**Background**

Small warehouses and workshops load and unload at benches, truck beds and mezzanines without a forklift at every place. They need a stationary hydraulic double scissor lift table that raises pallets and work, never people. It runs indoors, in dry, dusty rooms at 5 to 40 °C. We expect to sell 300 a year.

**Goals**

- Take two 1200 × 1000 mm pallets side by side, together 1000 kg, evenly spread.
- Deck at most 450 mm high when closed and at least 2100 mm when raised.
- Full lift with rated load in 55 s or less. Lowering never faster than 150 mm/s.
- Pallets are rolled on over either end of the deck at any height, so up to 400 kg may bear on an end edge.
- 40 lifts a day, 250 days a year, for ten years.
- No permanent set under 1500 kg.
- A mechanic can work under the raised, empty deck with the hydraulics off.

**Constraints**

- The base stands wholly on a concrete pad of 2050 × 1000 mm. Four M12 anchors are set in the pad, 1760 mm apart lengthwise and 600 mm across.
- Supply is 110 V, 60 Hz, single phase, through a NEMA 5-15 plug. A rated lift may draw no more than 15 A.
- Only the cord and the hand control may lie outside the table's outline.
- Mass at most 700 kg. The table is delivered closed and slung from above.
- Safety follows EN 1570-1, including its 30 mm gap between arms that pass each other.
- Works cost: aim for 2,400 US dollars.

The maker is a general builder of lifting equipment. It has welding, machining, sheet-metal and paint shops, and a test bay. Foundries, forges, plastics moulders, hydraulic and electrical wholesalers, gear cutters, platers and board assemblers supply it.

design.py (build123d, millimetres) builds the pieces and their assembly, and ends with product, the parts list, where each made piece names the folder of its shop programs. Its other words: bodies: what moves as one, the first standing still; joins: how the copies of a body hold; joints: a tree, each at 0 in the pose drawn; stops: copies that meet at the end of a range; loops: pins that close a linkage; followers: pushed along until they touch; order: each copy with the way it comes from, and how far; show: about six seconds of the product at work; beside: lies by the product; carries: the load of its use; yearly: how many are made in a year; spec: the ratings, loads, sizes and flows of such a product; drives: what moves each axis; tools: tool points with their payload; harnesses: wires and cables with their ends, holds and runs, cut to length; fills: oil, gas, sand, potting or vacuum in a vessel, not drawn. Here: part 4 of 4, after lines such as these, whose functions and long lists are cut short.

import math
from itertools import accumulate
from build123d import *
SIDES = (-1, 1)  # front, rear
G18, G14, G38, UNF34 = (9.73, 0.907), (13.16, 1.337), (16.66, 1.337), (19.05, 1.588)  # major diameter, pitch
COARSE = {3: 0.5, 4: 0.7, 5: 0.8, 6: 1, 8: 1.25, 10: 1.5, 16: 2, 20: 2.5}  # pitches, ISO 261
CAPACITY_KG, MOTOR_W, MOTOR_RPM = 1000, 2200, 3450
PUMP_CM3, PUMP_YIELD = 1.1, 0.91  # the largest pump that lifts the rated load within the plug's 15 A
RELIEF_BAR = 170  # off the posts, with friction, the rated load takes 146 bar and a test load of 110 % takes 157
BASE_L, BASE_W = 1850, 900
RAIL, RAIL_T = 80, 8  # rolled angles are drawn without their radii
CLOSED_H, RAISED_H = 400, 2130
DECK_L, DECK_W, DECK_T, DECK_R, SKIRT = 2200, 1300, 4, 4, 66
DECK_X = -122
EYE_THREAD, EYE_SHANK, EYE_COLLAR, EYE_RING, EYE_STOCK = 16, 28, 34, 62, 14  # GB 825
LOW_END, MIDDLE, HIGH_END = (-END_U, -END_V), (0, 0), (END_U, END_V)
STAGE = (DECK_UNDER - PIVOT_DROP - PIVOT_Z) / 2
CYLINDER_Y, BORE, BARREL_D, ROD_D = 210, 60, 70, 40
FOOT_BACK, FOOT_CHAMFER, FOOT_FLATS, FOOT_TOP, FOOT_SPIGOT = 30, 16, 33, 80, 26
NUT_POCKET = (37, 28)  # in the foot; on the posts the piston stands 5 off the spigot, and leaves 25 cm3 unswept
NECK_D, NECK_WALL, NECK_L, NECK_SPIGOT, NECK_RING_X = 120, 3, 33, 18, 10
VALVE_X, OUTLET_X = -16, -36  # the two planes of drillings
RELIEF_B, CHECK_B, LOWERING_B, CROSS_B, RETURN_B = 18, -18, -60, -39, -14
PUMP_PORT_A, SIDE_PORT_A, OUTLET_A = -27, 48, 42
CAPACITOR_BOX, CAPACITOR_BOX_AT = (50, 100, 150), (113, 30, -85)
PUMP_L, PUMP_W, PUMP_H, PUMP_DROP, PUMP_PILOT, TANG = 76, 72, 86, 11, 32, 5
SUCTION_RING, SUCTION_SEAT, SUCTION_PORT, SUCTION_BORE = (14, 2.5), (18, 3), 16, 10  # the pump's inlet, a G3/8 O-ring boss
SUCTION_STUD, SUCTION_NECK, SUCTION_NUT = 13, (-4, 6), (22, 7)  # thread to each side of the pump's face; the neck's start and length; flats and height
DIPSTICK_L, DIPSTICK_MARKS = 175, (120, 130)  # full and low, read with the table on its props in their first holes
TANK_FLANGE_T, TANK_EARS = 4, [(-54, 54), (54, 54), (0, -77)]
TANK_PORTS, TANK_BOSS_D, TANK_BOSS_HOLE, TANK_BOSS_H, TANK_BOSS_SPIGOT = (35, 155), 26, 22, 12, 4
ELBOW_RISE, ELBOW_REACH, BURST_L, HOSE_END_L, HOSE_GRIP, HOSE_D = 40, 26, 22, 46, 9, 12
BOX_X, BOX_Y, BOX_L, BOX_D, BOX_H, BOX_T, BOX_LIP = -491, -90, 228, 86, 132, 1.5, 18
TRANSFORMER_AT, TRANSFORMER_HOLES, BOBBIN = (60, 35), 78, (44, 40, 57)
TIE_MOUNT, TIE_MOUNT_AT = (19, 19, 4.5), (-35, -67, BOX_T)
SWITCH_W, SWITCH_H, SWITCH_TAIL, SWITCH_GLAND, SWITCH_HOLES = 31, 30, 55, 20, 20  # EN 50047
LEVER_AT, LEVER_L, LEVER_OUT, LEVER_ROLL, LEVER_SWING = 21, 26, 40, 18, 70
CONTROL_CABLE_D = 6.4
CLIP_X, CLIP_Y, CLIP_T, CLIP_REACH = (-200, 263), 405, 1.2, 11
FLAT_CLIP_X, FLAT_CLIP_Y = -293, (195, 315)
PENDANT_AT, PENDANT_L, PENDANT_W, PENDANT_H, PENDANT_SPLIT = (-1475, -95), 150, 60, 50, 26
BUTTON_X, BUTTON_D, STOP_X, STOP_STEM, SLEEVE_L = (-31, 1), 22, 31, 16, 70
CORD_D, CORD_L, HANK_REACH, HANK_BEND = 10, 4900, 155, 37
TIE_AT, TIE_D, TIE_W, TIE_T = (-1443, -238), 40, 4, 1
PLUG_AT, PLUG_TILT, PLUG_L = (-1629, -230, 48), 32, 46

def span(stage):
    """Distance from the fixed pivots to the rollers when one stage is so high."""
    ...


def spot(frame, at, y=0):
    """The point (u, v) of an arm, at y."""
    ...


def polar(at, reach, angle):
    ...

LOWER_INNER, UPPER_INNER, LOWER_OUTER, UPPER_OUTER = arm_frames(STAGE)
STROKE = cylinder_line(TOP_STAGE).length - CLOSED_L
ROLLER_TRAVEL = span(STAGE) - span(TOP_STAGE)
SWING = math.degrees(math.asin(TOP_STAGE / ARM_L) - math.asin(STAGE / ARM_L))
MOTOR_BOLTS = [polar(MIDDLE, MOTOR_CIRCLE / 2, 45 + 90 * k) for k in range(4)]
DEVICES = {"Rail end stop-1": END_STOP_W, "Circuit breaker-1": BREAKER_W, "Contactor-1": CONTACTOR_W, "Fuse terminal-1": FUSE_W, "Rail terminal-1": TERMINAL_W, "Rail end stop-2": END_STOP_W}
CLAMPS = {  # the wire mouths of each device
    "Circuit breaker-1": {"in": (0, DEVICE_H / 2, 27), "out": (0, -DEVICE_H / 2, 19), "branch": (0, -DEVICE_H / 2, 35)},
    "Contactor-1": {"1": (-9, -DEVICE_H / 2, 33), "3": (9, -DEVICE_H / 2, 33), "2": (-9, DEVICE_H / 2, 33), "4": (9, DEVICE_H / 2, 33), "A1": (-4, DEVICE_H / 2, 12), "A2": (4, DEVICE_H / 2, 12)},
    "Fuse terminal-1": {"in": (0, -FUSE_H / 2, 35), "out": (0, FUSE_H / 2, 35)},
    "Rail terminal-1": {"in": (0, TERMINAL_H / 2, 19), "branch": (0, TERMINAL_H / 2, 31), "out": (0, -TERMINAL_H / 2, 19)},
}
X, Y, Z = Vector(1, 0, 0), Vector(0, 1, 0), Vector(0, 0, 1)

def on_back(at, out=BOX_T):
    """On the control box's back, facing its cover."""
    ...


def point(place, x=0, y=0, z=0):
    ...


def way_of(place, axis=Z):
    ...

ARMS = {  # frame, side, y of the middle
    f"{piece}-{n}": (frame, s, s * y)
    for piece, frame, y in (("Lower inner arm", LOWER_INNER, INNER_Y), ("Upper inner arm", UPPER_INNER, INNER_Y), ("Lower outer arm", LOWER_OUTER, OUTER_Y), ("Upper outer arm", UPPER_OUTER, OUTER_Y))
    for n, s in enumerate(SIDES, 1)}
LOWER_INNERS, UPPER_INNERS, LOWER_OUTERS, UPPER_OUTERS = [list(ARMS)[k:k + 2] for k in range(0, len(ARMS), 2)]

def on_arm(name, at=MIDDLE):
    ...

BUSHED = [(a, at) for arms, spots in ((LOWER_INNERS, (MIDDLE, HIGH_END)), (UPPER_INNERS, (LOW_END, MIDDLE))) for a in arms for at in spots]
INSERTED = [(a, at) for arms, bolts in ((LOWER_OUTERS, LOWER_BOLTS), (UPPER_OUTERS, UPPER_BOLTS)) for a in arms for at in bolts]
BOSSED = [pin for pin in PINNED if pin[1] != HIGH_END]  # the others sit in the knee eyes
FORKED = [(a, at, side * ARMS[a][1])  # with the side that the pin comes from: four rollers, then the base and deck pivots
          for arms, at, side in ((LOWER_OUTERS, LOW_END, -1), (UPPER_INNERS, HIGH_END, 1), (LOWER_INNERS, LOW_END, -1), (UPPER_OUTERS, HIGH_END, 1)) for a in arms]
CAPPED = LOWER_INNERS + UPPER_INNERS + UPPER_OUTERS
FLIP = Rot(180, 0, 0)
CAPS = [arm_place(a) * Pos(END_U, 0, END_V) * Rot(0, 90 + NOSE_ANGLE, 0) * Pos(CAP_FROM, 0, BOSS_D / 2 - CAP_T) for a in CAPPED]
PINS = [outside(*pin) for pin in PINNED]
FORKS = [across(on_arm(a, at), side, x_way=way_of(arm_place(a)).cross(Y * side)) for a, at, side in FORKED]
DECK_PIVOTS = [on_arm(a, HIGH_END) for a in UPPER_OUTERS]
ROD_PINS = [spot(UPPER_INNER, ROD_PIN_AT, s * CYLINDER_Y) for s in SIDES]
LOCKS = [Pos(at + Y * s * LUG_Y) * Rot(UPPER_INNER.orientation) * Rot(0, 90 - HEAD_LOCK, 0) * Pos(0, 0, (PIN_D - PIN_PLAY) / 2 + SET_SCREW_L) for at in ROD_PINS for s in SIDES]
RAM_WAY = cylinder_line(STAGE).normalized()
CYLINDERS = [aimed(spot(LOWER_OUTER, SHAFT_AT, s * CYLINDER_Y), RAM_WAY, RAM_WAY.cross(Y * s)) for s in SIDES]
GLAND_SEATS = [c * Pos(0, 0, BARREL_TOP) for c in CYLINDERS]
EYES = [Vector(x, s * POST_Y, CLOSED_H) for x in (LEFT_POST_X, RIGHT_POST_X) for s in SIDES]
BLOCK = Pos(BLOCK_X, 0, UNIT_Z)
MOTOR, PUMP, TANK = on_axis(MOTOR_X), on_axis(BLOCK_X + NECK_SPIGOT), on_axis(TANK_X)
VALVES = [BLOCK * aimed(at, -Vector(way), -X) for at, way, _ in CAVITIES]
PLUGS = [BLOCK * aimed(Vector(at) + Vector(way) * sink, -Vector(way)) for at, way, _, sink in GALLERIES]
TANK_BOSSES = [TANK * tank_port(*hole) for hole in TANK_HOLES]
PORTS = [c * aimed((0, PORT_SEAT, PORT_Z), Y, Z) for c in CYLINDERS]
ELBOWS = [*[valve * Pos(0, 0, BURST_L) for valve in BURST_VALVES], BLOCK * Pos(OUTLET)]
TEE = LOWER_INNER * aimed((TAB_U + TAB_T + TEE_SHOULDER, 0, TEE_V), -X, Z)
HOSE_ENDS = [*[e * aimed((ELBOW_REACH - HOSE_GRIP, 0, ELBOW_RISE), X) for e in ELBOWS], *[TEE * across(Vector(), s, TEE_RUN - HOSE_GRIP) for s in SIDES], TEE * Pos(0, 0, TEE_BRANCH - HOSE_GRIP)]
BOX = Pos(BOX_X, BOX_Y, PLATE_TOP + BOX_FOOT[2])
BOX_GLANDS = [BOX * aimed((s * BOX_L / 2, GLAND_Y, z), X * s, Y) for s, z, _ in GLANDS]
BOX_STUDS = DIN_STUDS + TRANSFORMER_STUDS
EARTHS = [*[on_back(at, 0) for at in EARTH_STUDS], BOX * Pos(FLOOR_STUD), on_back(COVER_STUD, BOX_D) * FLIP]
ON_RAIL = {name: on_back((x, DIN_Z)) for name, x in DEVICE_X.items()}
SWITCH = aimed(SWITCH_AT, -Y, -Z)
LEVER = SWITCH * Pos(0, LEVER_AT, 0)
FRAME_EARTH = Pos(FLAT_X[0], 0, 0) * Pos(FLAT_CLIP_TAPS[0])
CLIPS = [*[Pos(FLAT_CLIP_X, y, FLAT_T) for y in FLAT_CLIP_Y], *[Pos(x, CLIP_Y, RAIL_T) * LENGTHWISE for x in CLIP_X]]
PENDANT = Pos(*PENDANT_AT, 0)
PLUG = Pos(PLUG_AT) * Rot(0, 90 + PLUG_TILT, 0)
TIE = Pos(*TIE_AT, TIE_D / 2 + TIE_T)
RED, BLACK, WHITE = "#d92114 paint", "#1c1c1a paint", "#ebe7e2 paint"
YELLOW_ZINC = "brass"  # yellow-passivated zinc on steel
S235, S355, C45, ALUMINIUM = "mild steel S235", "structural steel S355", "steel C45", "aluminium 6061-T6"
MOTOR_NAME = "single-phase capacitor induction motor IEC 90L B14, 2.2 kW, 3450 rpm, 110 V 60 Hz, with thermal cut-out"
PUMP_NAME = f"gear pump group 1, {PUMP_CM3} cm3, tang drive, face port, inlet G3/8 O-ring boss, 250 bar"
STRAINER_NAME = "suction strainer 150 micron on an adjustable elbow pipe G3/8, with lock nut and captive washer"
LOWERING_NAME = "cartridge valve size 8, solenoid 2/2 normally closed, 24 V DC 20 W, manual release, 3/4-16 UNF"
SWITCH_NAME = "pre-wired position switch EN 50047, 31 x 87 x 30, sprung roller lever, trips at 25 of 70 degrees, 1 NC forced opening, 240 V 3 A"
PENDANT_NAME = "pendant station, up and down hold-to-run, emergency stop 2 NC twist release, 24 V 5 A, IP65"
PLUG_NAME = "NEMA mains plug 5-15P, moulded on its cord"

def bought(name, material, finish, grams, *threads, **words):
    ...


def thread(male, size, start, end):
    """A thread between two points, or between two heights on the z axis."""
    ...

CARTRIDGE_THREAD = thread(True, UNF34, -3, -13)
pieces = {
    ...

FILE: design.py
    "Check valve": bought("cartridge valve size 8, check, 3/4-16 UNF, 20 L/min", "steel", YELLOW_ZINC, 50, CARTRIDGE_THREAD),
    "Flow control valve": bought("cartridge valve size 8, compensated flow control, set to 5 L/min, 3/4-16 UNF", "steel", "zinc steel", 70, CARTRIDGE_THREAD),
    "Lowering valve": bought(LOWERING_NAME, "steel", "zinc steel", 130, CARTRIDGE_THREAD),
    "Valve coil": bought(LOWERING_NAME, "copper in PA6-GF30", "black plastic", 310),
    "Motor housing": bought(MOTOR_NAME, "aluminium", "aluminium", 17500, *[thread(False, (8, 1.25), (*at, 0), (*at, -15)) for at in MOTOR_BOLTS]),
    "Motor cowl": bought(MOTOR_NAME, "mild steel", BLACK, 450),
    "Motor terminal box": bought(MOTOR_NAME, "PA6-GF30 V0", "black plastic", 800),
    "Motor shaft": bought(MOTOR_NAME, C45, "steel", 1350),
    "Pump housing": bought(PUMP_NAME, "aluminium", "aluminium", 1250, thread(False, G38, (0, -PUMP_DROP, PUMP_L - SUCTION_SEAT[1]), (0, -PUMP_DROP, PUMP_L - SUCTION_PORT))),
    "Pump shaft": bought(PUMP_NAME, "steel", "steel", 55),
    "Suction strainer": bought(STRAINER_NAME, "steel", "zinc steel", 190, thread(True, G38, SUCTION_NECK[0], -SUCTION_STUD), thread(True, G38, sum(SUCTION_NECK), SUCTION_STUD)),
    "Suction lock nut": bought(STRAINER_NAME, "steel", "zinc steel", 11, thread(False, G38, 1, SUCTION_NUT[1])),
    "Return filter": bought("sintered return filter 100 micron on an elbow pipe G1/8", "steel", "zinc steel", 100, thread(True, G18, 0, -7)),
    "Transformer": bought("control transformer EI66, 110 V to 19 V, 50 VA, with thermal fuse", "steel", "dark grey paint", 1000),
    "Earth lock washer": bought("serrated lock washer DIN 6798 A 4.3, pressed flat", "spring steel", "zinc steel", 0.15),
    "Device rail": bought("top hat rail EN 60715 35 x 7.5, cut to 104", "steel", "zinc steel", 38),
    "Circuit breaker": bought("thermal circuit breaker 1-pole 12 A 240 V, motor class 10, trips at 1.05 to 1.25 times its rating, UL 1077", "PA6-GF30 V0", "light grey plastic", 100),
    "Contactor": bought("modular contactor 2-pole 63 A, 32 A on motors, coil 24 V DC 4 W", "PA6-GF30 V0", "light grey plastic", 240),
    "Fuse terminal": bought("snap-on fuse terminal 8.2 x 58 x 54, 4 mm2, with fuse 5 x 20 T1A 250 V", "PA6 V0", "black plastic", 18),
    "Rail terminal": bought("snap-on feed-through terminal 6.2 x 48 x 45, three clamps, 4 mm2, 32 A", "PA6 V0", "grey plastic", 11),
    "Rail end stop": bought("snap-on end stop 5.2 x 48 x 33 for top hat rail 35", "PA6 V0", "grey plastic", 5),
    "Tie mount": bought("self-adhesive cable tie mount 19 x 19", "PA6", "white plastic", 1),
    "Power cable gland": bought("nylon dome gland M20 x 1.5, IP68, closed to 10", "PA6", "light grey plastic", 10, thread(True, (20, 1.5), 0, -8)),
    "Control cable gland": bought("nylon dome gland M16 x 1.5, IP68, closed to 6.4", "PA6", "light grey plastic", 6, thread(True, (16, 1.5), 0, -8)),
    "Power gland nut": bought("gland lock nut M20 x 1.5, nylon", "PA6", "light grey plastic", 2, thread(False, (20, 1.5), 0, 5)),
    "Control gland nut": bought("gland lock nut M16 x 1.5, nylon", "PA6", "light grey plastic", 1.3, thread(False, (16, 1.5), 0, 5)),
    "Limit switch": bought(SWITCH_NAME, "PA6-GF30", "red plastic", 95),
    "Limit lever": bought(SWITCH_NAME, "zinc", "zinc steel", 25),
    "Cable clip": bought("P-clip 6.4 mm, nylon, M4", "PA6", "black plastic", 1),
    "Pendant case": bought(PENDANT_NAME, "ABS", "black plastic", 170),
    "Pendant cover": bought(PENDANT_NAME, "ABS", "#f2a007 plastic", 110),
    "Pendant button": bought(PENDANT_NAME, "ABS", "black plastic", 5),
    "Emergency stop button": bought(PENDANT_NAME, "ABS", "#b0182c plastic", 10),
    "Stop button collar": bought(PENDANT_NAME, "ABS", "black plastic", 3),
    "Cord tie": bought("twist tie 4 x 150, plastic-coated wire", "PVC", "black plastic", 0.5),
    "Mains plug": bought(PLUG_NAME, "PVC", "black plastic", 22),
    "Plug blade": bought(PLUG_NAME, "brass", "nickel", 1.5),
    "Plug earth pin": bought(PLUG_NAME, "brass", "nickel", 3),
}


# Bodies, joins and order of assembly


def some(piece, *numbers):
    return [f"{piece}-{n}" for n in numbers]


def first(piece, count):
    return some(piece, *range(1, count + 1))

def put(names, way=Z, travel=100):
    return {"put": [names] if isinstance(names, str) else names, "from": way, "travel": travel}


def group(name, start, *steps):
    return {"group": name, "steps": [{"put": [start] if isinstance(start, str) else start}, *steps]}


def members(*steps):
    """The copies that these steps and groups put."""
    return [name for step in steps for name in (members(*step["steps"]) if "group" in step else step["put"]) if name[0] != "@"]


def joined(how, holder, *names):
    return [[name, holder, how] for name in names]


def bosses(name):
    tables = {"Bush boss": BUSHED, "Pin boss": BOSSED, "Shaft sleeve": [(a,) for a in LOWER_OUTERS], "Keeper insert": INSERTED}
    return [f"{piece}-{n}" for piece, table in tables.items() for n, row in enumerate(table, 1) if row[0] == name]


def cap_of(name):
    """What closes an arm's knee end."""
    return f"Arm cap-{CAPPED.index(name) + 1}" if name in CAPPED else KNEE_EYES[LOWER_OUTERS.index(name)]


def fit_cap(name):
    if name in CAPPED:
        return put(cap_of(name), way_of(CAPS[CAPPED.index(name)]), 30)
    return {"put": [cap_of(name)], "path": [way_of(LOWER_OUTER, Vector(7, 0, 1.6)), way_of(LOWER_OUTER, X * 100)]}


def fit_stop(name):
    n = [a for a, *_ in FORKED].index(name)
    return put(f"Pin stop-{n + 1}", way_of(FORKS[n]), 20)


def close_arms(*names):
    return [step for a in names for step in (fit_cap(a), put(bosses(a), Y * ARMS[a][1]), fit_stop(a))]


KNEE_EYES = ["Front knee eye-1", "Rear knee eye-1"]
COUPLING_SCREW = f"Set screw-{len(LOCKS) + 1}"
FORK_PINS = first("Hold-down pin", 4) + first("Fork pin", 4)
BUSH_SEATS = first("Bush boss", len(BUSHED)) + first("Cylinder foot", 2) + first("Rod eye", 2)
HUBS = first("Roller", 4) + first("Base lug", 2) + first("Deck lug", 2)
BUSHES = {seat: some(piece, 2 * k + 1, 2 * k + 2) for piece, seats in (("Pivot bush", BUSH_SEATS), ("Fork bush", HUBS)) for k, seat in enumerate(seats)}


def press_bushes(*seats):
    return [put([BUSHES[seat][k] for seat in seats if seat in BUSHES], Y * s, 30) for k, s in enumerate(SIDES)]


def bolt_keeper(n, out):
    return [put(f"Keeper lock washer-{n}", out, 30), put(f"Keeper bolt-{n}", out, 30)]


def fit_pins(*numbers):
    steps = []
    for n in numbers:
        out = way_of(PINS[n - 1])
        steps += [put(f"@pin {n}", out, 140), *bolt_keeper(n, out), put(f"Pin shim-{n}", -out, 15), put(f"Pin circlip-{n}", -out, 15)]
    return steps


def fit_clevis_pins(*numbers):
    steps = []
    for n in numbers:
        steps.append(put(f"Clevis pin-{n}", -Y * SIDES[n - 1]))
        steps += [put(f"Pin circlip-{len(PINS) + 2 * n + k}", Y * s, 12) for k, s in enumerate(SIDES, -1)]
        steps += [put(f"Set screw-{k}", way_of(LOCKS[k - 1]), 20) for k in (2 * n - 1, 2 * n)]
    return steps


def fit_fork_pins(*numbers, under_skirt=False):
    steps = []
    for n in numbers:
        pin, out = FORK_PINS[n - 1], way_of(FORKS[n - 1])
        steps.append({"put": [pin], "path": [out * 100, -Z * 60, out * 400]} if under_skirt else put(pin, out))
        steps.append(put(f"Axle circlip-{n}", -out, 35 if pin.startswith("Hold-down") else 12))
    return steps


def fit_rollers(*numbers):
    return [put([f"@roller {n}" for n in numbers], X), *fit_fork_pins(*numbers)]


def fit_flange_bolts(piece, places, lift):
    """Brought in from the side, between the flanges."""
    return [{"put": [f"{piece}-{n}"], "path": [[lift, 0, 0], [0, 2 * a, 2 * b]]} for n, (a, b) in enumerate(places, 1)]


def into_box(names, *moves):
    """Brought in through the control box's open front."""
    return {"put": names, "path": [*moves, -Y * BOX_D]}


def fit_hose_ends(*numbers):
    return [put(f"Hose end-{n}", way_of(HOSE_ENDS[n - 1]), 12) for n in numbers]


base = group("base", "Front rail-1", put(first("End rail", 2)), put("Rear rail-1"), put(first("Cross flat", 2) + first("Foot plate", 2) + ["Switch bracket-1"]), put(first("Base lug", 2) + first("Keep strip", 2)),
             put(first("Left post", 2) + first("Right post", 2)), put(first("Left post cap", 2) + first("Right post cap", 2)), *press_bushes(*first("Base lug", 2)))
props = [group(f"prop {n}", f"Service prop-{n}", put(some("Prop peg", 2 * n - 1, 2 * n), -Z, 30)) for n in (1, 2)]
underframe = [first("End tube", 2), first("Side tube", 2), ["Cross tube-1"], first("Overhang rib", 2) + first("Stringer", 2), first("Middle rib", 2) + first("Track", 2), first("Deck lug", 2) + first("Rest pad", 4)]
platform = group("platform", "Deck-1", *[put(names, -Z) for names in (*underframe, first("Stringer gusset", 2) + first("Hold-down rail", 2))], *press_bushes(*first("Deck lug", 2)))
lower_inner = group("lower inner frame", LOWER_INNERS[0], put(["Centre tube-1", "Tie bar-1"], Y), put(LOWER_INNERS[1], Y), *close_arms(*LOWER_INNERS), put("Tee tab-1"),
                    *press_bushes(*bosses(LOWER_INNERS[0]), *bosses(LOWER_INNERS[1])), put("Bulkhead tee-1", -way_of(TEE), 50), put("Bulkhead nut-1", way_of(TEE), 35))
doubled_arms = [group(f"upper inner arm {n}", a, put(f"Arm doubler-{n}", -Y * ARMS[a][1]), *close_arms(a)) for n, a in enumerate(UPPER_INNERS, 1)]
upper_inner = group("upper inner frame", "Head beam-1", put("@upper inner arm 1", -Y), put("Top tube-1", Y), put("@upper inner arm 2", Y), put(first("Head lug", 4), way_of(UPPER_INNER, X), 160),
                    *press_bushes(*bosses(UPPER_INNERS[0]), *bosses(UPPER_INNERS[1])), *fit_rollers(3, 4))
lower_outer = group("lower outer frame", "Foot beam-1", put(first("Foot lug", 4), way_of(LOWER_OUTER, X)), *[put(a, Y * ARMS[a][1]) for a in LOWER_OUTERS], *close_arms(*LOWER_OUTERS), *fit_rollers(1, 2))
upper_outers = [group(f"upper outer arm {n}", a, *close_arms(a)) for n, a in enumerate(UPPER_OUTERS, 1)]
pins = [group(f"pin {n}", f"Pivot pin-{n}", put(f"Pin keeper-{n}", way_of(pin), 20)) for n, pin in enumerate(PINS, 1)]
shaft = group("shaft", "Cylinder shaft-1", put("Shaft keeper-1", -Y, 20))
rollers = [group(f"roller {n}", roller, *press_bushes(roller)) for n, roller in enumerate(first("Roller", 4), 1)]
glands = [group(f"gland {n}", f"Gland-{n}", put([f"Rod guide ring-{n}", f"Gland O-ring-{n}"], -RAM_WAY, 50), put(f"Rod seal-{n}", RAM_WAY, 50), put(f"Rod wiper-{n}", RAM_WAY, 20)) for n in (1, 2)]
rods = [group(f"rod {n}", f"Piston rod-{n}", put(f"Rod eye-{n}", RAM_WAY, 30), *press_bushes(f"Rod eye-{n}"), put(f"@gland {n}", -RAM_WAY, 900), put(f"Piston O-ring-{n}", -RAM_WAY),
              put(f"Piston-{n}", -RAM_WAY), put(f"Piston nut-{n}", -RAM_WAY, 40), put(f"Piston guide ring-{n}", -RAM_WAY), put(f"Piston seal-{n}", -RAM_WAY)) for n in (1, 2)]
cylinders = [group(f"cylinder {n}", f"Cylinder barrel-{n}", put(f"Cylinder foot-{n}", -RAM_WAY, 40), *press_bushes(f"Cylinder foot-{n}"), put(f"@rod {n}", RAM_WAY, 900),
                   put([f"Bonded seal ring-{n}", f"Bonded seal lip-{n}"], -Y * s, 20), put([f"Burst valve-{n}", f"Cylinder vent-{n}"], -Y * s, 20), put(f"Stud elbow-{n}", -Y * s, 20)) for n, s in enumerate(SIDES, 1)]
scissors = group("scissors", "@lower outer frame", put("@lower inner frame", Z, 300), *fit_pins(1, 3), put(["@cylinder 1", "@cylinder 2"], Z, 300), put("@shaft", -Y, 850), *bolt_keeper(9, -Y),
                 put("@upper inner frame", Z, 300), *fit_pins(2, 4), *fit_clevis_pins(1, 2), put("@upper outer arm 1", -Y), put("@upper outer arm 2", Y), *fit_pins(5, 6, 7, 8))
tank = group("tank", "Tank neck-1", put("Tank shoulder-1", X, 20), put("Tank flange-1", -X, 20), put("Tank end-1", X, 20),
             *[put(f"Tank boss-{n}", way_of(boss), 20) for n, boss in enumerate(TANK_BOSSES, 1)], put("Tank plug-1", way_of(TANK_BOSSES[2]), 20))
motor = group("motor", ["Motor housing-1", "Motor cowl-1", "Motor terminal box-1", "Motor shaft-1"], put("Coupling-1", X, 50), put(COUPLING_SCREW, Y, 20))
pump = group("pump", ["Pump housing-1", "Pump shaft-1"], put(["Pilot O-ring-1", "Port O-ring-1"], -X, 30))
strainer = group("strainer", ["Suction strainer-1", "Suction lock nut-1"], put("Suction O-ring-1", -X, 20))
CARTRIDGES = [["Relief valve-1"], ["Check valve-1"], ["Lowering valve-1", "Valve coil-1"], ["Flow control valve-1"]]
valves = [group(f"valve {n}", parts, *[put(f"Valve {end} O-ring-{n}", -way_of(VALVES[n - 1]), 35) for end in ("head", "nose")]) for n, parts in enumerate(CARTRIDGES, 1)]
unit_plate = group("unit plate", "Unit plate-1", put(first("Box foot", 2), Z, 20))
power_unit = group(
    "power unit", "Manifold-1", *[put(f"Gallery plug-{n}", way_of(plug), 20) for n, plug in enumerate(PLUGS, 1)], *[put(f"@valve {n}", way_of(valve), 40) for n, valve in enumerate(VALVES, 1)],
    put("Stud elbow-3", Z, 20), put("Bell housing-1", -X, 20), put(first("Bell screw", 4), -X, 80),
    put("@pump", X, 40), put(first("Pump screw", 2), X), put("Tank O-ring-1", X, 120), put("@strainer", X, 20), put("Return filter-1", X, 20),
    put("@motor", -X, 130), *fit_flange_bolts("Motor bolt", MOTOR_BOLTS, 28), {"put": ["@tank"], "path": [[104, 0, 0], [0, 0, -36], [120, 0, 0]]}, *fit_flange_bolts("Tank bolt", TANK_EARS, 18),
    put(["Filler cap-1", "Dipstick-1"], Z, DIPSTICK_L + 5), put("@unit plate", -Z, 30), put(first("Manifold screw", 2), -Z, 30))
device_rail = group("device rail", "Device rail-1", *[put(name, -Y, 20) for name in DEVICES])
control_box = group(
    "control box", "Control box-1", *[into_box(some("Clinch nut", *numbers), Y * 10, -X * s * 20) for numbers, s in (((1, 2), -1), ((3, 4), 1))],
    put(first("Clinch stud", len(BOX_STUDS)) + first("Earth stud", 2) + first("Standoff", 4), Y, 15), put("Earth stud-3", -Z, 15),
    put(first("Power cable gland", 2) + ["Control cable gland-1"], -X, 20), into_box(first("Power gland nut", 2) + ["Control gland nut-1"], X * 20),
    put(some("Control cable gland", 2, 3), X, 20), into_box(some("Control gland nut", 2, 3), -X * 20), into_box(["Transformer-1", "Control board-1"], -Y * 10, Z * 4 - X * 15),
    into_box(some("Stud nut", 3, 4) + first("Board screw", 4), -Y * 60, -X * 15), into_box(["Tie mount-1"], Z * 10))
cover = group("cover", "Box cover-1", put("Earth stud-4", -Y, 15), put("Cover gasket-1", Y, 20), put("Earth lock washer-4", Y, 12), put("Earth nut-4", Y, 12))
EYE_BOLTS = [f"eye bolt {n}" for n in range(1, len(EYES) + 1)]
PENDANT_PARTS = ["Pendant case-1", "Pendant cover-1", *first("Pendant button", 2), "Emergency stop button-1", "Stop button collar-1"]
PLUG_PARTS = ["Mains plug-1", *first("Plug blade", 2), "Plug earth pin-1"]

# Weldments are bored in line and coated before their bushes go in; hoses are coupled with the stack hoisted, not closed
order = [
    base, *props, platform, *pins, shaft, *rollers, lower_inner, *doubled_arms, upper_inner, lower_outer, *upper_outers, *glands, *rods, *cylinders, scissors, tank, motor, pump, strainer, *valves, unit_plate, power_unit, device_rail, control_box, cover,
    {"put": ["@base"]}, put("@power unit", Z, 400), put(first("Plate washer", 4), Z, 20), put(first("Plate bolt", 4), Z, 20), put("@control box", Z, 400),
    {"put": first("Box screw", 2), "path": [[0, 0, 10], [0, -90, 0], [0, 0, 400]]},
    put(["@prop 1", "@prop 2"]), put("Earth lock washer-5"), put("Earth screw-1"),
    put(["Limit switch-1", "Limit lever-1"], -Y), put(first("Switch screw", 2), -Y), put(first("Switch washer", 2), Y, 12), put(first("Switch nut", 2), Y, 12),
    put(first("Cable clip", len(CLIPS))), put(first("Clip screw", len(CLIPS))), put(PENDANT_PARTS), put("Cord tie-1"), put(PLUG_PARTS),
    *[into_box(some(piece, *numbers), off * 12) for numbers, off in (((1, 2), -Y), ((3,), Z)) for piece in ("Earth lock washer", "Earth nut")],
    put("@device rail", -Y), put(first("Stud nut", 2), -Y), put("@cover", -Y), put(first("Cover screw", 4), -Y, 20),
    {"put": ["@scissors"], "path": [[18, 0, 0], [0, 0, 450]]}, *fit_fork_pins(5, 6), *fit_hose_ends(*range(1, len(HOSE_ENDS) + 1)),
    {"put": ["@platform"], "path": [[-18, 0, 0], [0, 0, 200]]}, *fit_fork_pins(7, 8, under_skirt=True), put(first("Eye bolt", 4), Z, 30)]

bodies = {
    "base": members(base),
    "lower inner": members(lower_inner, *fit_fork_pins(5, 6), *fit_hose_ends(4, 5, 6)),
    "lower outer": members(lower_outer, shaft, *pins[:4], *fit_pins(1, 2, 3, 4), *bolt_keeper(9, -Y)),
    "upper inner": members(*doubled_arms, upper_inner, *fit_clevis_pins(1, 2)),
    "upper outer 1": members(upper_outers[0], *pins[4:6], *fit_pins(5, 6), *fit_fork_pins(7)),
    "upper outer 2": members(upper_outers[1], *pins[6:], *fit_pins(7, 8), *fit_fork_pins(8)),
    "platform": members(platform),
    **{name: [f"Eye bolt-{n}"] for n, name in enumerate(EYE_BOLTS, 1)},
    **{f"barrel {n}": members(cylinders[n - 1], glands[n - 1], *fit_hose_ends(n)) for n in (1, 2)},
    **{step["group"]: members(step) for step in rods + rollers},
    "rotor": ["Motor shaft-1", "Coupling-1", COUPLING_SCREW, "Pump shaft-1"],
    "limit lever": ["Limit lever-1"],
    "down button": ["Pendant button-1"],
    "up button": ["Pendant button-2"],
    "stop button": ["Emergency stop button-1"],
}

# All welds are MIG; the underframe is stitched to the deck, and C45 and 42CrMo4 are preheated. Beads are not drawn
joins = [
    *[j for rail in ("Front rail-1", "Rear rail-1") for j in joined("weld", rail, *first("End rail", 2), *first("Cross flat", 2))],
    *joined("weld", "End rail-1", *first("Left post", 2), *first("Base lug", 2)), *joined("weld", "End rail-2", *first("Right post", 2)), ["Switch bracket-1", "Rear rail-1", "weld"],
    ["Keep strip-1", "Front rail-1", "weld"], ["Keep strip-2", "Rear rail-1", "weld"],
    *[[f"{post} cap-{n}", f"{post}-{n}", "weld"] for post in ("Left post", "Right post") for n in (1, 2)],
    *joined("weld", "Foot plate-1", "End rail-1", "Front rail-1", "Base lug-1"), *joined("weld", "Foot plate-2", "End rail-1", "Rear rail-1", "Base lug-2"),
    *joined("weld", "Deck-1", *sum(underframe, [])),
    *joined("weld", "End tube-1", *first("Side tube", 2), *first("Overhang rib", 2)), *joined("weld", "End tube-2", *first("Side tube", 2), *first("Stringer", 2), *first("Track", 2), *some("Rest pad", 3, 4)),
    *joined("weld", "Cross tube-1", *first("Side tube", 2), *first("Overhang rib", 2), *first("Stringer", 2), *first("Stringer gusset", 2), *first("Deck lug", 2), *some("Rest pad", 1, 2)),
    *[j for n in (1, 2) for j in joined("weld", f"Stringer-{n}", *first("Middle rib", 2), f"Stringer gusset-{n}", f"Track-{n}", f"Hold-down rail-{n}", *some("Rest pad", n, n + 2))],
    *[j for a in ARMS for j in joined("weld", a, *members(*close_arms(a)))],
    *joined("weld", "Centre tube-1", *LOWER_INNERS, "Tee tab-1"), *joined("weld", "Tie bar-1", *LOWER_INNERS), *joined("weld", "Top tube-1", *UPPER_INNERS),
    *[[f"Arm doubler-{n}", a, "weld"] for n, a in enumerate(UPPER_INNERS, 1)],
    *joined("weld", "Head beam-1", *first("Arm doubler", 2), *first("Head lug", 4)), *joined("weld", "Foot beam-1", *LOWER_OUTERS, *first("Foot lug", 4)),
    *[[*members(step), "weld"] for step in (*pins, shaft)],
    *[[f"{a}-{n}", f"{b}-{n}", "weld"] for a, b in (("Cylinder foot", "Cylinder barrel"), ("Rod eye", "Piston rod")) for n in (1, 2)],
    *joined("weld", "Tank shoulder-1", "Tank neck-1", "Tank end-1", "Tank boss-1"), *joined("weld", "Tank end-1", *some("Tank boss", 2, 3)), ["Tank flange-1", "Tank neck-1", "weld"],
    *joined("weld", "Unit plate-1", *first("Box foot", 2)),
    *[j for seat, bushes in BUSHES.items() for j in joined("press", seat, *bushes)],
    *[j for step in props for j in joined("press", *members(step))],
    *joined("press", "Control box-1", *first("Clinch nut", 4), *first("Clinch stud", len(BOX_STUDS)), *first("Earth stud", 3), *first("Standoff", 4)), ["Earth stud-4", "Box cover-1", "press"],
    *[[f"Pin circlip-{n}", f"Pivot pin-{n}", "snap"] for n in range(1, len(PINS) + 1)],
    *[[f"Pin circlip-{len(PINS) + 2 * n - k}", f"Clevis pin-{n}", "snap"] for n in range(1, len(ROD_PINS) + 1) for k in (0, 1)],
    *[[f"Axle circlip-{n}", pin, "snap"] for n, pin in enumerate(FORK_PINS, 1)],
    # The U-cups are sprung into their grooves, and grip there by their lips
    *[[f"{seal}-{n}", f"{seat}-{n}", "press"] for seal, seat in (("Piston seal", "Piston"), ("Rod seal", "Gland")) for n in (1, 2)],
    *joined("snap", "Device rail-1", *DEVICES),
    ["Tie mount-1", "Control box-1", "glue"], ["Cover gasket-1", "Box cover-1", "glue"],
    *joined("rests", "Front rail-1", *first("Service prop", 2)),
]


# Motion


def hinge(name, on, moves, at, axis=Y, **words):
    return {"name": name, "type": "hinge", "on": on, "moves": moves, "at": at, "axis": axis, **words}


def slide(name, on, moves, at, axis, travel, **words):
    return {"name": name, "type": "slide", "on": on, "moves": moves, "at": at, "axis": axis, "range": [0, travel], **words}


ROLLERS = [fork.position for fork in FORKS[:4]]
EYE_OUT = 360 * (EYE_SHANK + 2) / COARSE[EYE_THREAD]  # out of post and deck
UNLOCKED = dict.fromkeys(EYE_BOLTS, EYE_OUT)
joints = [
    hinge("base pivot", "base", "lower inner", spot(LOWER_INNER, LOW_END), -Y),
    hinge("lower crossing", "lower inner", "lower outer", spot(LOWER_INNER, MIDDLE)),
    hinge("left knee", "lower outer", "upper inner", spot(UPPER_INNER, LOW_END)),
    *[hinge(f"right knee {n}", "lower inner", f"upper outer {n}", on_arm(a, LOW_END)) for n, a in enumerate(UPPER_OUTERS, 1)],
    hinge("deck pivot", "upper outer 1", "platform", DECK_PIVOTS[0]),
    *[hinge(f"cylinder foot {n}", "lower outer", f"barrel {n}", c.position) for n, c in enumerate(CYLINDERS, 1)],
    slide("lift", "barrel 1", "rod 1", GLAND_SEATS[0].position, RAM_WAY, STROKE, after=UNLOCKED),
    slide("rear ram", "barrel 2", "rod 2", GLAND_SEATS[1].position, RAM_WAY, STROKE),
    slide("base track", "base", "roller 1", ROLLERS[0], -X, ROLLER_TRAVEL),
    slide("deck track", "platform", "roller 3", ROLLERS[2], -X, ROLLER_TRAVEL),
    hinge("rear base roller", "lower outer", "roller 2", ROLLERS[1]),
    hinge("rear deck roller", "upper inner", "roller 4", ROLLERS[3]),
    *[{"name": name, "type": "screw", "on": "base", "moves": name, "at": at, "axis": Z, "pitch": COARSE[EYE_THREAD], "range": [0, EYE_OUT], "comes_out": True}
      for name, at in zip(EYE_BOLTS, EYES)],
    hinge("motor", "base", "rotor", MOTOR.position, X),
    hinge("top limit", "base", "limit lever", point(LEVER, z=SWITCH_H), -Y, range=[0, LEVER_SWING]),
    # The stop button also latches, and is twisted free
    *[slide(name, "base", name, (PENDANT * Pos(x, 0, PENDANT_H)).position, -Z, travel) for name, x, travel in (("down button", BUTTON_X[0], 3), ("up button", BUTTON_X[1], 3), ("stop button", STOP_X, 4))],
]
loops = [
    {"between": ["lower outer", "roller 1"], "at": ROLLERS[0], "axis": Y},
    {"between": ["upper inner", "roller 3"], "at": ROLLERS[2], "axis": Y},
    *[{"between": ["upper inner", f"upper outer {n}"], "at": on_arm(a), "axis": Y} for n, a in enumerate(UPPER_INNERS, 1)],
    {"between": ["platform", "upper outer 2"], "at": DECK_PIVOTS[1], "axis": Y},
    *[{"between": ["upper inner", f"rod {n}"], "at": at, "axis": Y} for n, at in enumerate(ROD_PINS, 1)],
]

RATED_LOAD = 9.81 * CAPACITY_KG
PISTON_AREA = 2 * math.pi * BORE**2 / 4
RAM_FORCE = round(RELIEF_BAR * PISTON_AREA / 10)  # both cylinders
RAM_SPEED = round(PUMP_CM3 * 1000 * PUMP_YIELD * MOTOR_RPM / 60 / PISTON_AREA, 1)
MOTOR_TORQUE = round(MOTOR_W / (MOTOR_RPM * math.pi / 30), 1)

# Hoses and wiring
# Supply: 110 V 60 Hz by the mains cord, whose plug is the isolator. By estimate a lift with rated load draws 14.2 A as it leaves the posts, and some 10 A rms over its 53 s.
# The 12 A breaker lets no more than 15 A flow without end, which the plug (15 A), the fuse link (17 A) and the 4 mm2 cores (23 A) all bear. With UP held on the relief valve, at 16.6 A, it trips.
# It is thermal only, and so passes the start of 170 A for 0.15 s. Short circuits are cleared by the branch's breaker, which should be a 20 A one for motors, with no other load.
# Motor: breaker and neutral terminal, two poles of the contactor, motor cable.
# Earth: mains cord and motor cable at studs in the box, the cover from the box (cover earth), and the base from the motor (frame earth).
# Control: breaker, 1 A fuse, transformer, and the board, which gives 24 V DC, 1 A.
# Up: stop and UP buttons (pendant cable), top limit switch (limit cable), contactor coil, 4 W (coil leads).
# Down: stop and DOWN buttons (pendant cable), lowering valve, 20 W (valve cable).
# Stop: one contact breaks the buttons' plus, and a second the return of both coils (pendant cable), so it still acts with two cores crushed together.

MOTOR_AMPS = 15  # the most that the breaker carries without end
RAIL_FITTED = "Stud nut-2"  # the device rail goes in once the cables are earthed
HOSE_PORTS = [*first("Cylinder foot", 2), "Manifold-1", *3 * ["Bulkhead tee-1"]]  # cylinders and manifold are reached through their elbows


def hose(name, start, end, length, *through):
    ends = {key: {"on": HOSE_PORTS[n - 1], "drawn": f"Hose end-{n}", "by": "fitting", "at": point(HOSE_ENDS[n - 1], z=HOSE_END_L), "out": way_of(HOSE_ENDS[n - 1])} for key, n in (("a", start), ("b", end))}
    return {"name": name, "after": f"Hose end-{len(HOSE_ENDS)}", "ends": ends, "runs": [["a", length, *through, "b"]],
            "cables": [{"kind": "black rubber hose 12x6, compact wire-braided, SAE 100R17, 225 bar, bend radius 40", "d": HOSE_D, "colour": "black", "from": "a", "to": "b"}]}


def hank():
    """The mains cord's loops, to the left and right of its tie in turn."""
    run = ["strand0"]
    bight = [polar((HANK_REACH - HANK_BEND, 0), HANK_BEND, angle) for angle in (90, 45, 0, -45, -90)]
    for k, (fan, lift) in enumerate(HANK_LOOPS, 1):
        side, out = (-1) ** k, math.copysign(1, STRANDS[k - 1][0] - STRANDS[k][0])
        loop = TIE * Rot(0, 0, side * fan) * Rot(0, -side * lift, 0)
        run += [CORD_LOOP, *[point(loop, side * x, out * y) for x, y in bight], f"strand{k}"]
    return run


def coil(centre, long, wide, heading, start, turns, rise, slip):
    """Points along a coil of cord that lies on the floor, each turn slipped lengthwise on the one below."""
    place = Pos(*centre, 0) * Rot(0, 0, heading)
    angles = [(k / 12, math.radians(start + math.copysign(30 * k, turns))) for k in range(round(12 * abs(turns)) + 1)]
    return [point(place, long * math.cos(a) - slip * turn, wide * math.sin(a), rise * (0.6 + turn)) for turn, a in angles]


def clamp(device, name, **words):
    x, y, z = CLAMPS[device][name]
    return {"on": device, "by": "ferrule", "at": point(ON_RAIL[device], x, y, z), "out": Z * math.copysign(1, y), **words}


def earth_ring(n, out=Z):
    return {"on": f"Earth stud-{n}", "by": "ring M4", "at": point(EARTHS[n - 1], z=BOX_T), "out": out, "row": way_of(EARTHS[n - 1])}


def socket(ref, **words):
    return {"board": "Control board-1", "ref": ref, "keyed": "coding keys", "fitted_in_place": True, **words}


def lead(copy, at, out, by="lead", **words):
    return {"on": copy, "by": by, "at": at, "out": out, **words}


def winding(x, y, out, row):
    return lead("Transformer-1", point(on_back(TRANSFORMER_AT), x, y, BOBBIN[2] - 5), out, row=row, pitch=3)


def in_box(*way):
    """A run whose points are given in the control box."""
    return [point(BOX, *step) if isinstance(step, tuple) else step for step in way]


def dressed(*way, **words):
    return {"via": in_box(*way), "dressed": True, **words}


def sleeved(*way):
    return dressed(*way, cover="sleeve")


def link(name, net, wire, amps, start, end, *way):
    """A wire under the devices, fitted before their rail goes into the box."""
    return {"name": name, "after": "Rail end stop-2", "ends": {"a": start, "b": end}, "runs": [dressed("a", *way, "b")], "wires": [[net, "a.1", "b.1", wire, amps]]}


def box_leads(name, ends, runs, wires, after=RAIL_FITTED, **forks):
    return {"name": name, "after": after, "ends": ends, "holds": {key: {"at": point(BOX, *at), "along": way} for key, (at, way) in forks.items()}, "runs": runs, "wires": wires}


def box_cable(name, gland, kind, d, far, outside_run, ends, runs, cores, inside_run=(18,), strip=None, **holds):
    """A cable from its far end through a gland of the box to where its cores (net, wire, amps, pin) part."""
    place = BOX_GLANDS[gland]
    grip = (first("Power cable gland", 2) + first("Control cable gland", 3))[gland]
    at, way = strip or (point(place, z=-10), -way_of(place))
    return {"name": name, "after": "Mains plug-1",
            "ends": {"far": far, "strip": {"by": "strip", "at": at, "along": way}, **ends},
            "holds": {"gland": {"by": grip, "at": point(place, z=8), "along": way_of(place)}, **holds},
            "runs": [["strip", *in_box(*inside_run), "gland", *outside_run, "far"], *runs],
            "cables": [{"kind": kind, "d": d, "from": "far", "to": "strip", "cores": [[net, str(n), str(n), wire.split()[-1], amps] for n, (net, wire, amps, _) in enumerate(cores, 1)]}],
            "wires": [[net, f"strip.{n}", pin, wire, amps] for n, (net, wire, amps, pin) in enumerate(cores, 1)]}


HANK_LOOPS = [(22, -3), (-36, 2), (-30, 2), (-26, 1), (-14, 3), (-2, 5), (-16, 22), (18, 10), (34, 12), (36, 3)]  # fan and lift, degrees
STRANDS = [polar(MIDDLE, (TIE_D - CORD_D) / 2, 300 - 30 * k) for k in range(len(HANK_LOOPS) + 1)]  # all at the rim of the tie
CORD_IN_BOX, CORD_LEAD, CORD_TAIL = 160, 960, 150
CORD_LOOP = (CORD_L - CORD_IN_BOX - CORD_LEAD - CORD_TAIL) / len(HANK_LOOPS)
OVER_RAIL = (RAIL_T - BASE_L) / 2
harnesses = [
    hose("Main hose", 3, 6, 600, (-210, 100, 212), (-190, 215, 195), (-110, 240, 180), (-72, 140, 170), (-65, 45, 162)),
    *[hose(f"Cylinder hose {n}", n + 3, n, 720, (130, s * 125, 175), (300, s * 135, 150)) for n, s in enumerate(SIDES, 1)],
    box_cable("Mains cord", 0, "3x4 cable", CORD_D, lead("Mains plug-1", point(PLUG, z=PLUG_L), way_of(PLUG), by="mould"),
              [CORD_LEAD, (-760, -120, 160), (OVER_RAIL, -115, 90), (-990, -60, 25), (-1068, -45, 8), (-1147, -95, 5), (-1215, -200, 5), (-1295, -190, 5), *hank(), CORD_TAIL],
              {"line": clamp("Circuit breaker-1", "in", after=RAIL_FITTED), "neutral": clamp("Rail terminal-1", "in", after=RAIL_FITTED), "earth": earth_ring(1)},
              [sleeved("strip", 0, (-85, -38, 123), "line"), sleeved("strip", 0, (-78, -46, 113), (-25, -42, 113), (-12, -25, 112), "neutral"),
               dressed("strip", 0, (-82, -52, 72), (-82, -28, 72), (-85, -29, 120), "earth")],
              [("L", "4 mm2 black", MOTOR_AMPS, "line.1"), ("N", "4 mm2 white", MOTOR_AMPS, "neutral.1"), ("PE", "4 mm2 green", 0, "earth.1")],
              **{f"strand{k}": {"by": "Cord tie-1", "at": point(TIE, 0, *at), "along": X} for k, at in enumerate(STRANDS)}),
    box_cable("Motor cable", 1, "3x4 cable", CORD_D, lead("Motor terminal box-1", point(MOTOR * Pos(CAPACITOR_BOX_AT), z=-CAPACITOR_BOX[2] / 2), -X),
              [520, (-720, -110, 40), (-760, 0, 10), (-720, 110, 60), (-640, 113, 135)],
              {"u1": clamp("Contactor-1", "2", after=RAIL_FITTED), "u2": clamp("Contactor-1", "4", after=RAIL_FITTED), "earth": earth_ring(2, -Z)},
              [dressed("strip", 0, (-89, -58, 78), (-82, -61, 98), (-54, -66, 103), (-48, -60, 123), "u1"), dressed("strip", 0, (-88, -66, 74), (-81, -70, 95), (-35, -72, 100), (-30, -60, 123), "u2"),
               dressed("strip", 0, (-88, -40, 62), (-86, -29, 45), (-86, -28, 9), (-86, -4, 9), "earth")],
              [("U1", "4 mm2 black", MOTOR_AMPS, "u1.1"), ("U2", "4 mm2 white", MOTOR_AMPS, "u2.1"), ("PE", "4 mm2 green", 0, "earth.1")]),
    box_cable("Pendant cable", 2, "5x0.5 cable", CONTROL_CABLE_D, lead("Pendant case-1", point(PENDANT, PENDANT_L / 2 + SLEEVE_L, 0, PENDANT_SPLIT), X),
              [2960, (-780, -105, 65), (OVER_RAIL, -70, 87), (-1016, -35, 75), (-1078, -25, 10), (-1160, -68, 4), (-1260, -68, 4), *coil((-1292, 0), 78, 48, -62, -28, -4.75, 9, 22), (-1262, -20, 36), (-1268, -80, 28)],
              {"plug": socket("J2")}, [dressed("strip", 0, (24, -54, 101), "plug")],
              [("0V", "0.5 mm2 blue", 1, "plug.1"), ("+24V", "0.5 mm2 red", 1, "plug.2"), ("UP", "0.5 mm2 violet", 0.2, "plug.3"), ("DOWN", "0.5 mm2 grey", 0.9, "plug.4"),
               ("RETURN", "0.5 mm2 orange", 1, "plug.5")],
              inside_run=(105, (6, -66, 26), "tie", 94, (-75, -60, 17)), strip=(point(BOX, 14, -64, 80), Z),
              tie={"tie": "Tie mount-1", "at": point(BOX * Pos(TIE_MOUNT_AT), z=TIE_MOUNT[2] + 3.3), "along": X}),
    box_cable("Valve cable", 3, "2x0.75 cable", CONTROL_CABLE_D, lead("Valve coil-1", point(VALVES[2], 34, 0, 50), -Y),
              [285, (-318, -146, 132), (-310, -173, 105), (-345, -165, 62)],
              {"plug": socket("J4")}, [dressed("strip", 0, "plug")], [("DOWN", "0.75 mm2 grey", 0.9, "plug.1"), ("RETURN", "0.75 mm2 orange", 0.9, "plug.2")]),
    box_cable("Limit cable", 4, "2x0.75 cable", CONTROL_CABLE_D, lead("Limit switch-1", point(SWITCH, 0, -SWITCH_TAIL - SWITCH_GLAND, SWITCH_H / 2), -X),
              [415, (-300, -133, 66), (-291, -80, 16), "clip1", FLAT_CLIP_Y[1] - FLAT_CLIP_Y[0] + 1, "clip2", 146, "clip3", CLIP_X[1] - CLIP_X[0] + 2, "clip4", 158],
              {"plug": socket("J3")}, [dressed("strip", 0, "plug")], [("UP", "0.75 mm2 violet", 0.2, "plug.1"), ("COIL", "0.75 mm2 pink", 0.2, "plug.2")],
              **{f"clip{n}": {"by": f"Cable clip-{n}", "at": point(clip, z=CONTROL_CABLE_D / 2 + CLIP_T), "along": way_of(clip, Y)} for n, clip in enumerate(CLIPS, 1)}),
    {"name": "Frame earth", "after": "@prop 2",
     "ends": {"motor": lead("Motor terminal box-1", point(MOTOR * Pos(CAPACITOR_BOX_AT), CAPACITOR_BOX[0] / 2, -30), Y),
              "base": {"on": "Earth screw-1", "by": "ring M4", "at": FRAME_EARTH.position, "out": X, "row": Z}},
     "runs": [["motor", 148, (-512, 180, 60), "base"]], "wires": [["PE", "motor.1", "base.1", "4 mm2 green", 0]]},
    {"name": "Cover earth", "after": "Mains plug-1", "ends": {"box": earth_ring(3, X), "cover": earth_ring(4, -X)},
     "runs": [dressed("box", 0, (72, -70, 10), (80, -70, 45), (38, -74, 75), (38, -76, 111), "cover")], "wires": [["PE", "box.1", "cover.1", "2.5 mm2 green flex", 0]]},
    link("Line link", "L1", "4 mm2 black", MOTOR_AMPS, clamp("Circuit breaker-1", "out"), clamp("Contactor-1", "1"), 0, (-65, -20, 7), (-47, -35, 7)),
    link("Neutral link", "N", "4 mm2 white", MOTOR_AMPS, clamp("Rail terminal-1", "out"), clamp("Contactor-1", "3"), 0, (-9, -20, 7), (-29, -35, 7)),
    link("Fuse link", "L1", "2.5 mm2 black", 0.5, clamp("Circuit breaker-1", "branch"), clamp("Fuse terminal-1", "in"), 0, (-65, -37, 7), (-42, -49, 7), (-16, -38, 7)),
    box_leads("Primary leads", {"winding": winding(-BOBBIN[0] / 2, 13, -X, Z), "fuse": clamp("Fuse terminal-1", "out"), "neutral": clamp("Rail terminal-1", "branch")},
              [sleeved("winding", 0, (14, -51, 52), "fork"), dressed("fork", 0, (-5, -39, 108), "fuse"), dressed("fork", 0, (-1, -35, 103), "neutral")],
              [["L2", "winding.1", "fuse.1", "0.5 mm2 black 600 V", 0.5], ["N", "winding.2", "neutral.1", "0.5 mm2 white 600 V", 0.5]], fork=((7, -40, 88), Z)),
    box_leads("Secondary leads", {"winding": winding(-10, BOBBIN[1] / 2, Z, X), "plug": socket("J1")}, [dressed("winding", 0, (44, -48, 78), "plug")],
              [[f"AC{n}", f"winding.{n}", f"plug.{n}", "0.75 mm2 yellow", 2] for n in (1, 2)]),
    box_leads("Coil leads", {"plug": socket("J5", after=RAIL_FITTED), "a1": clamp("Contactor-1", "A1"), "a2": clamp("Contactor-1", "A2")},
              [sleeved("plug", 0, (29, -40, 120), (8, -17, 123), "fork"), dressed("fork", 0, (-35, -13, 123), "a1"), dressed("fork", 0, "a2")],
              [["COIL", "plug.1", "a1.1", "0.5 mm2 pink 600 V", 0.2], ["RETURN", "plug.2", "a2.1", "0.5 mm2 orange 600 V", 0.2]], after="Rail end stop-2", fork=((-16, -13, 122), X)),
]


# Product


def mate(copy, name, place):
    return [copy, name, list(place.position), list(way_of(place))]


OIL_WAYS = [  # pump to check valve, check valve to outlet, and each cylinder's elbow to its bore; the ways through valves and hoses are left out
    (point(BLOCK, NECK_SPIGOT - 2, PUMP_PORT_A), point(VALVES[1], z=-31)),
    (point(BLOCK, VALVE_X, -SIDE_PORT_A, CHECK_B - 12), point(ELBOWS[2], ELBOW_REACH - 2, 0, ELBOW_RISE)),
    *[(point(elbow, ELBOW_REACH - 2, 0, ELBOW_RISE), point(c, z=FOOT_TOP + FOOT_SPIGOT - NUT_POCKET[1] - 2)) for elbow, c in zip(ELBOWS, CYLINDERS)],
]

product = {
    "name": "Hydraulic double scissor lift table, 1000 kg",
    "yearly": 300,
    "pieces": pieces,
    "bodies": bodies,
    "joins": joins,
    "joints": joints,
    "loops": loops,

    "stops": [{"joint": "lift", "at": 0, "between": ["Rest pad-1", "Left post cap-1"]}, {"joint": "lift", "at": STROKE, "between": ["Piston-1", "Gland-1"]}],
    "followers": [{"joint": "top limit", "between": ["Limit lever-1", "Foot beam-1"], "toward": -1}],
    "drives": [
        {"joint": "lift", "by": ["Cylinder foot-1", "Piston rod-1"], "rated": RAM_FORCE, "peak": RAM_FORCE, "speed": RAM_SPEED, "brake": True},
        {"joint": "motor", "by": ["Motor housing-1", "Motor shaft-1"], "rated": MOTOR_TORQUE, "peak": 1.8 * MOTOR_TORQUE, "speed": 6 * MOTOR_RPM, "brake": False},
    ],
    "tools": [{"on": "Deck-1", "at": [DECK_X, 0, CLOSED_H], "payload_kg": CAPACITY_KG}],
    "carries": [{"on": ["Deck-1"], "newtons": RATED_LOAD}],
    # The tank is topped up once cylinders and hoses are primed; a lift then draws 3.1 litres from it
    "fills": [{"in": name, "of": "mineral oil", "litres": litres} for name, litres in (("Tank end-1", 4.8), ("Cylinder barrel-1", 0.03), ("Cylinder barrel-2", 0.03))],
    "beside": ["Cord tie-1"],  # it is twisted round the hank of cord that lies there
    "harnesses": harnesses,
    "order": order,
    "show": [
        {"move": UNLOCKED, "seconds": 0.5},
        {"move": {"up button": 3}, "seconds": 0.1},
        {"move": {"lift": STROKE, "motor": 3600}, "seconds": 3},
        {"move": {"up button": 0}, "seconds": 0.4},
        {"move": {"down button": 3}, "seconds": 0.1},
        {"move": {"lift": 0}, "seconds": 2.2},
        {"move": {"down button": 0}, "seconds": 0.1},
    ],
    "spec": {
        "grams": 592000,
        "volts": 110,
        "watts": MOTOR_W,
        "size": [None, DECK_W, None],
        "work": [{"drive": "lift", "by": "fluid", "out": "base pivot", "travel": SWING, "newtons": RATED_LOAD * 2 * span(STAGE), "rated": RAM_FORCE}],
        "loads": [{"on": "Deck-1", "newtons": RATED_LOAD, "way": -Z}, *[{"in": name, "bar": RELIEF_BAR} for name in (*first("Cylinder barrel", 2), "Manifold-1")]],
        "flows": [{"of": "oil", "bar": RELIEF_BAR, "in": start, "out": end, "bore": 4} for start, end in OIL_WAYS],
        "mates": [
            mate("Bell housing-1", "IEC 90 B14 input", MOTOR * FLIP),
            mate("Manifold-1", "G1/4 port", ELBOWS[2]),
            *[mate("Manifold-1", "cavity 08", valve) for valve in VALVES],
            *[mate(f"Cylinder foot-{n}", "G1/4 port", port) for n, port in enumerate(PORTS, 1)],
            *[mate(f"Tank boss-{n}", "G3/8 port", boss * Pos(0, 0, TANK_BOSS_H)) for n, boss in enumerate(TANK_BOSSES, 1)],
        ],
    },
}
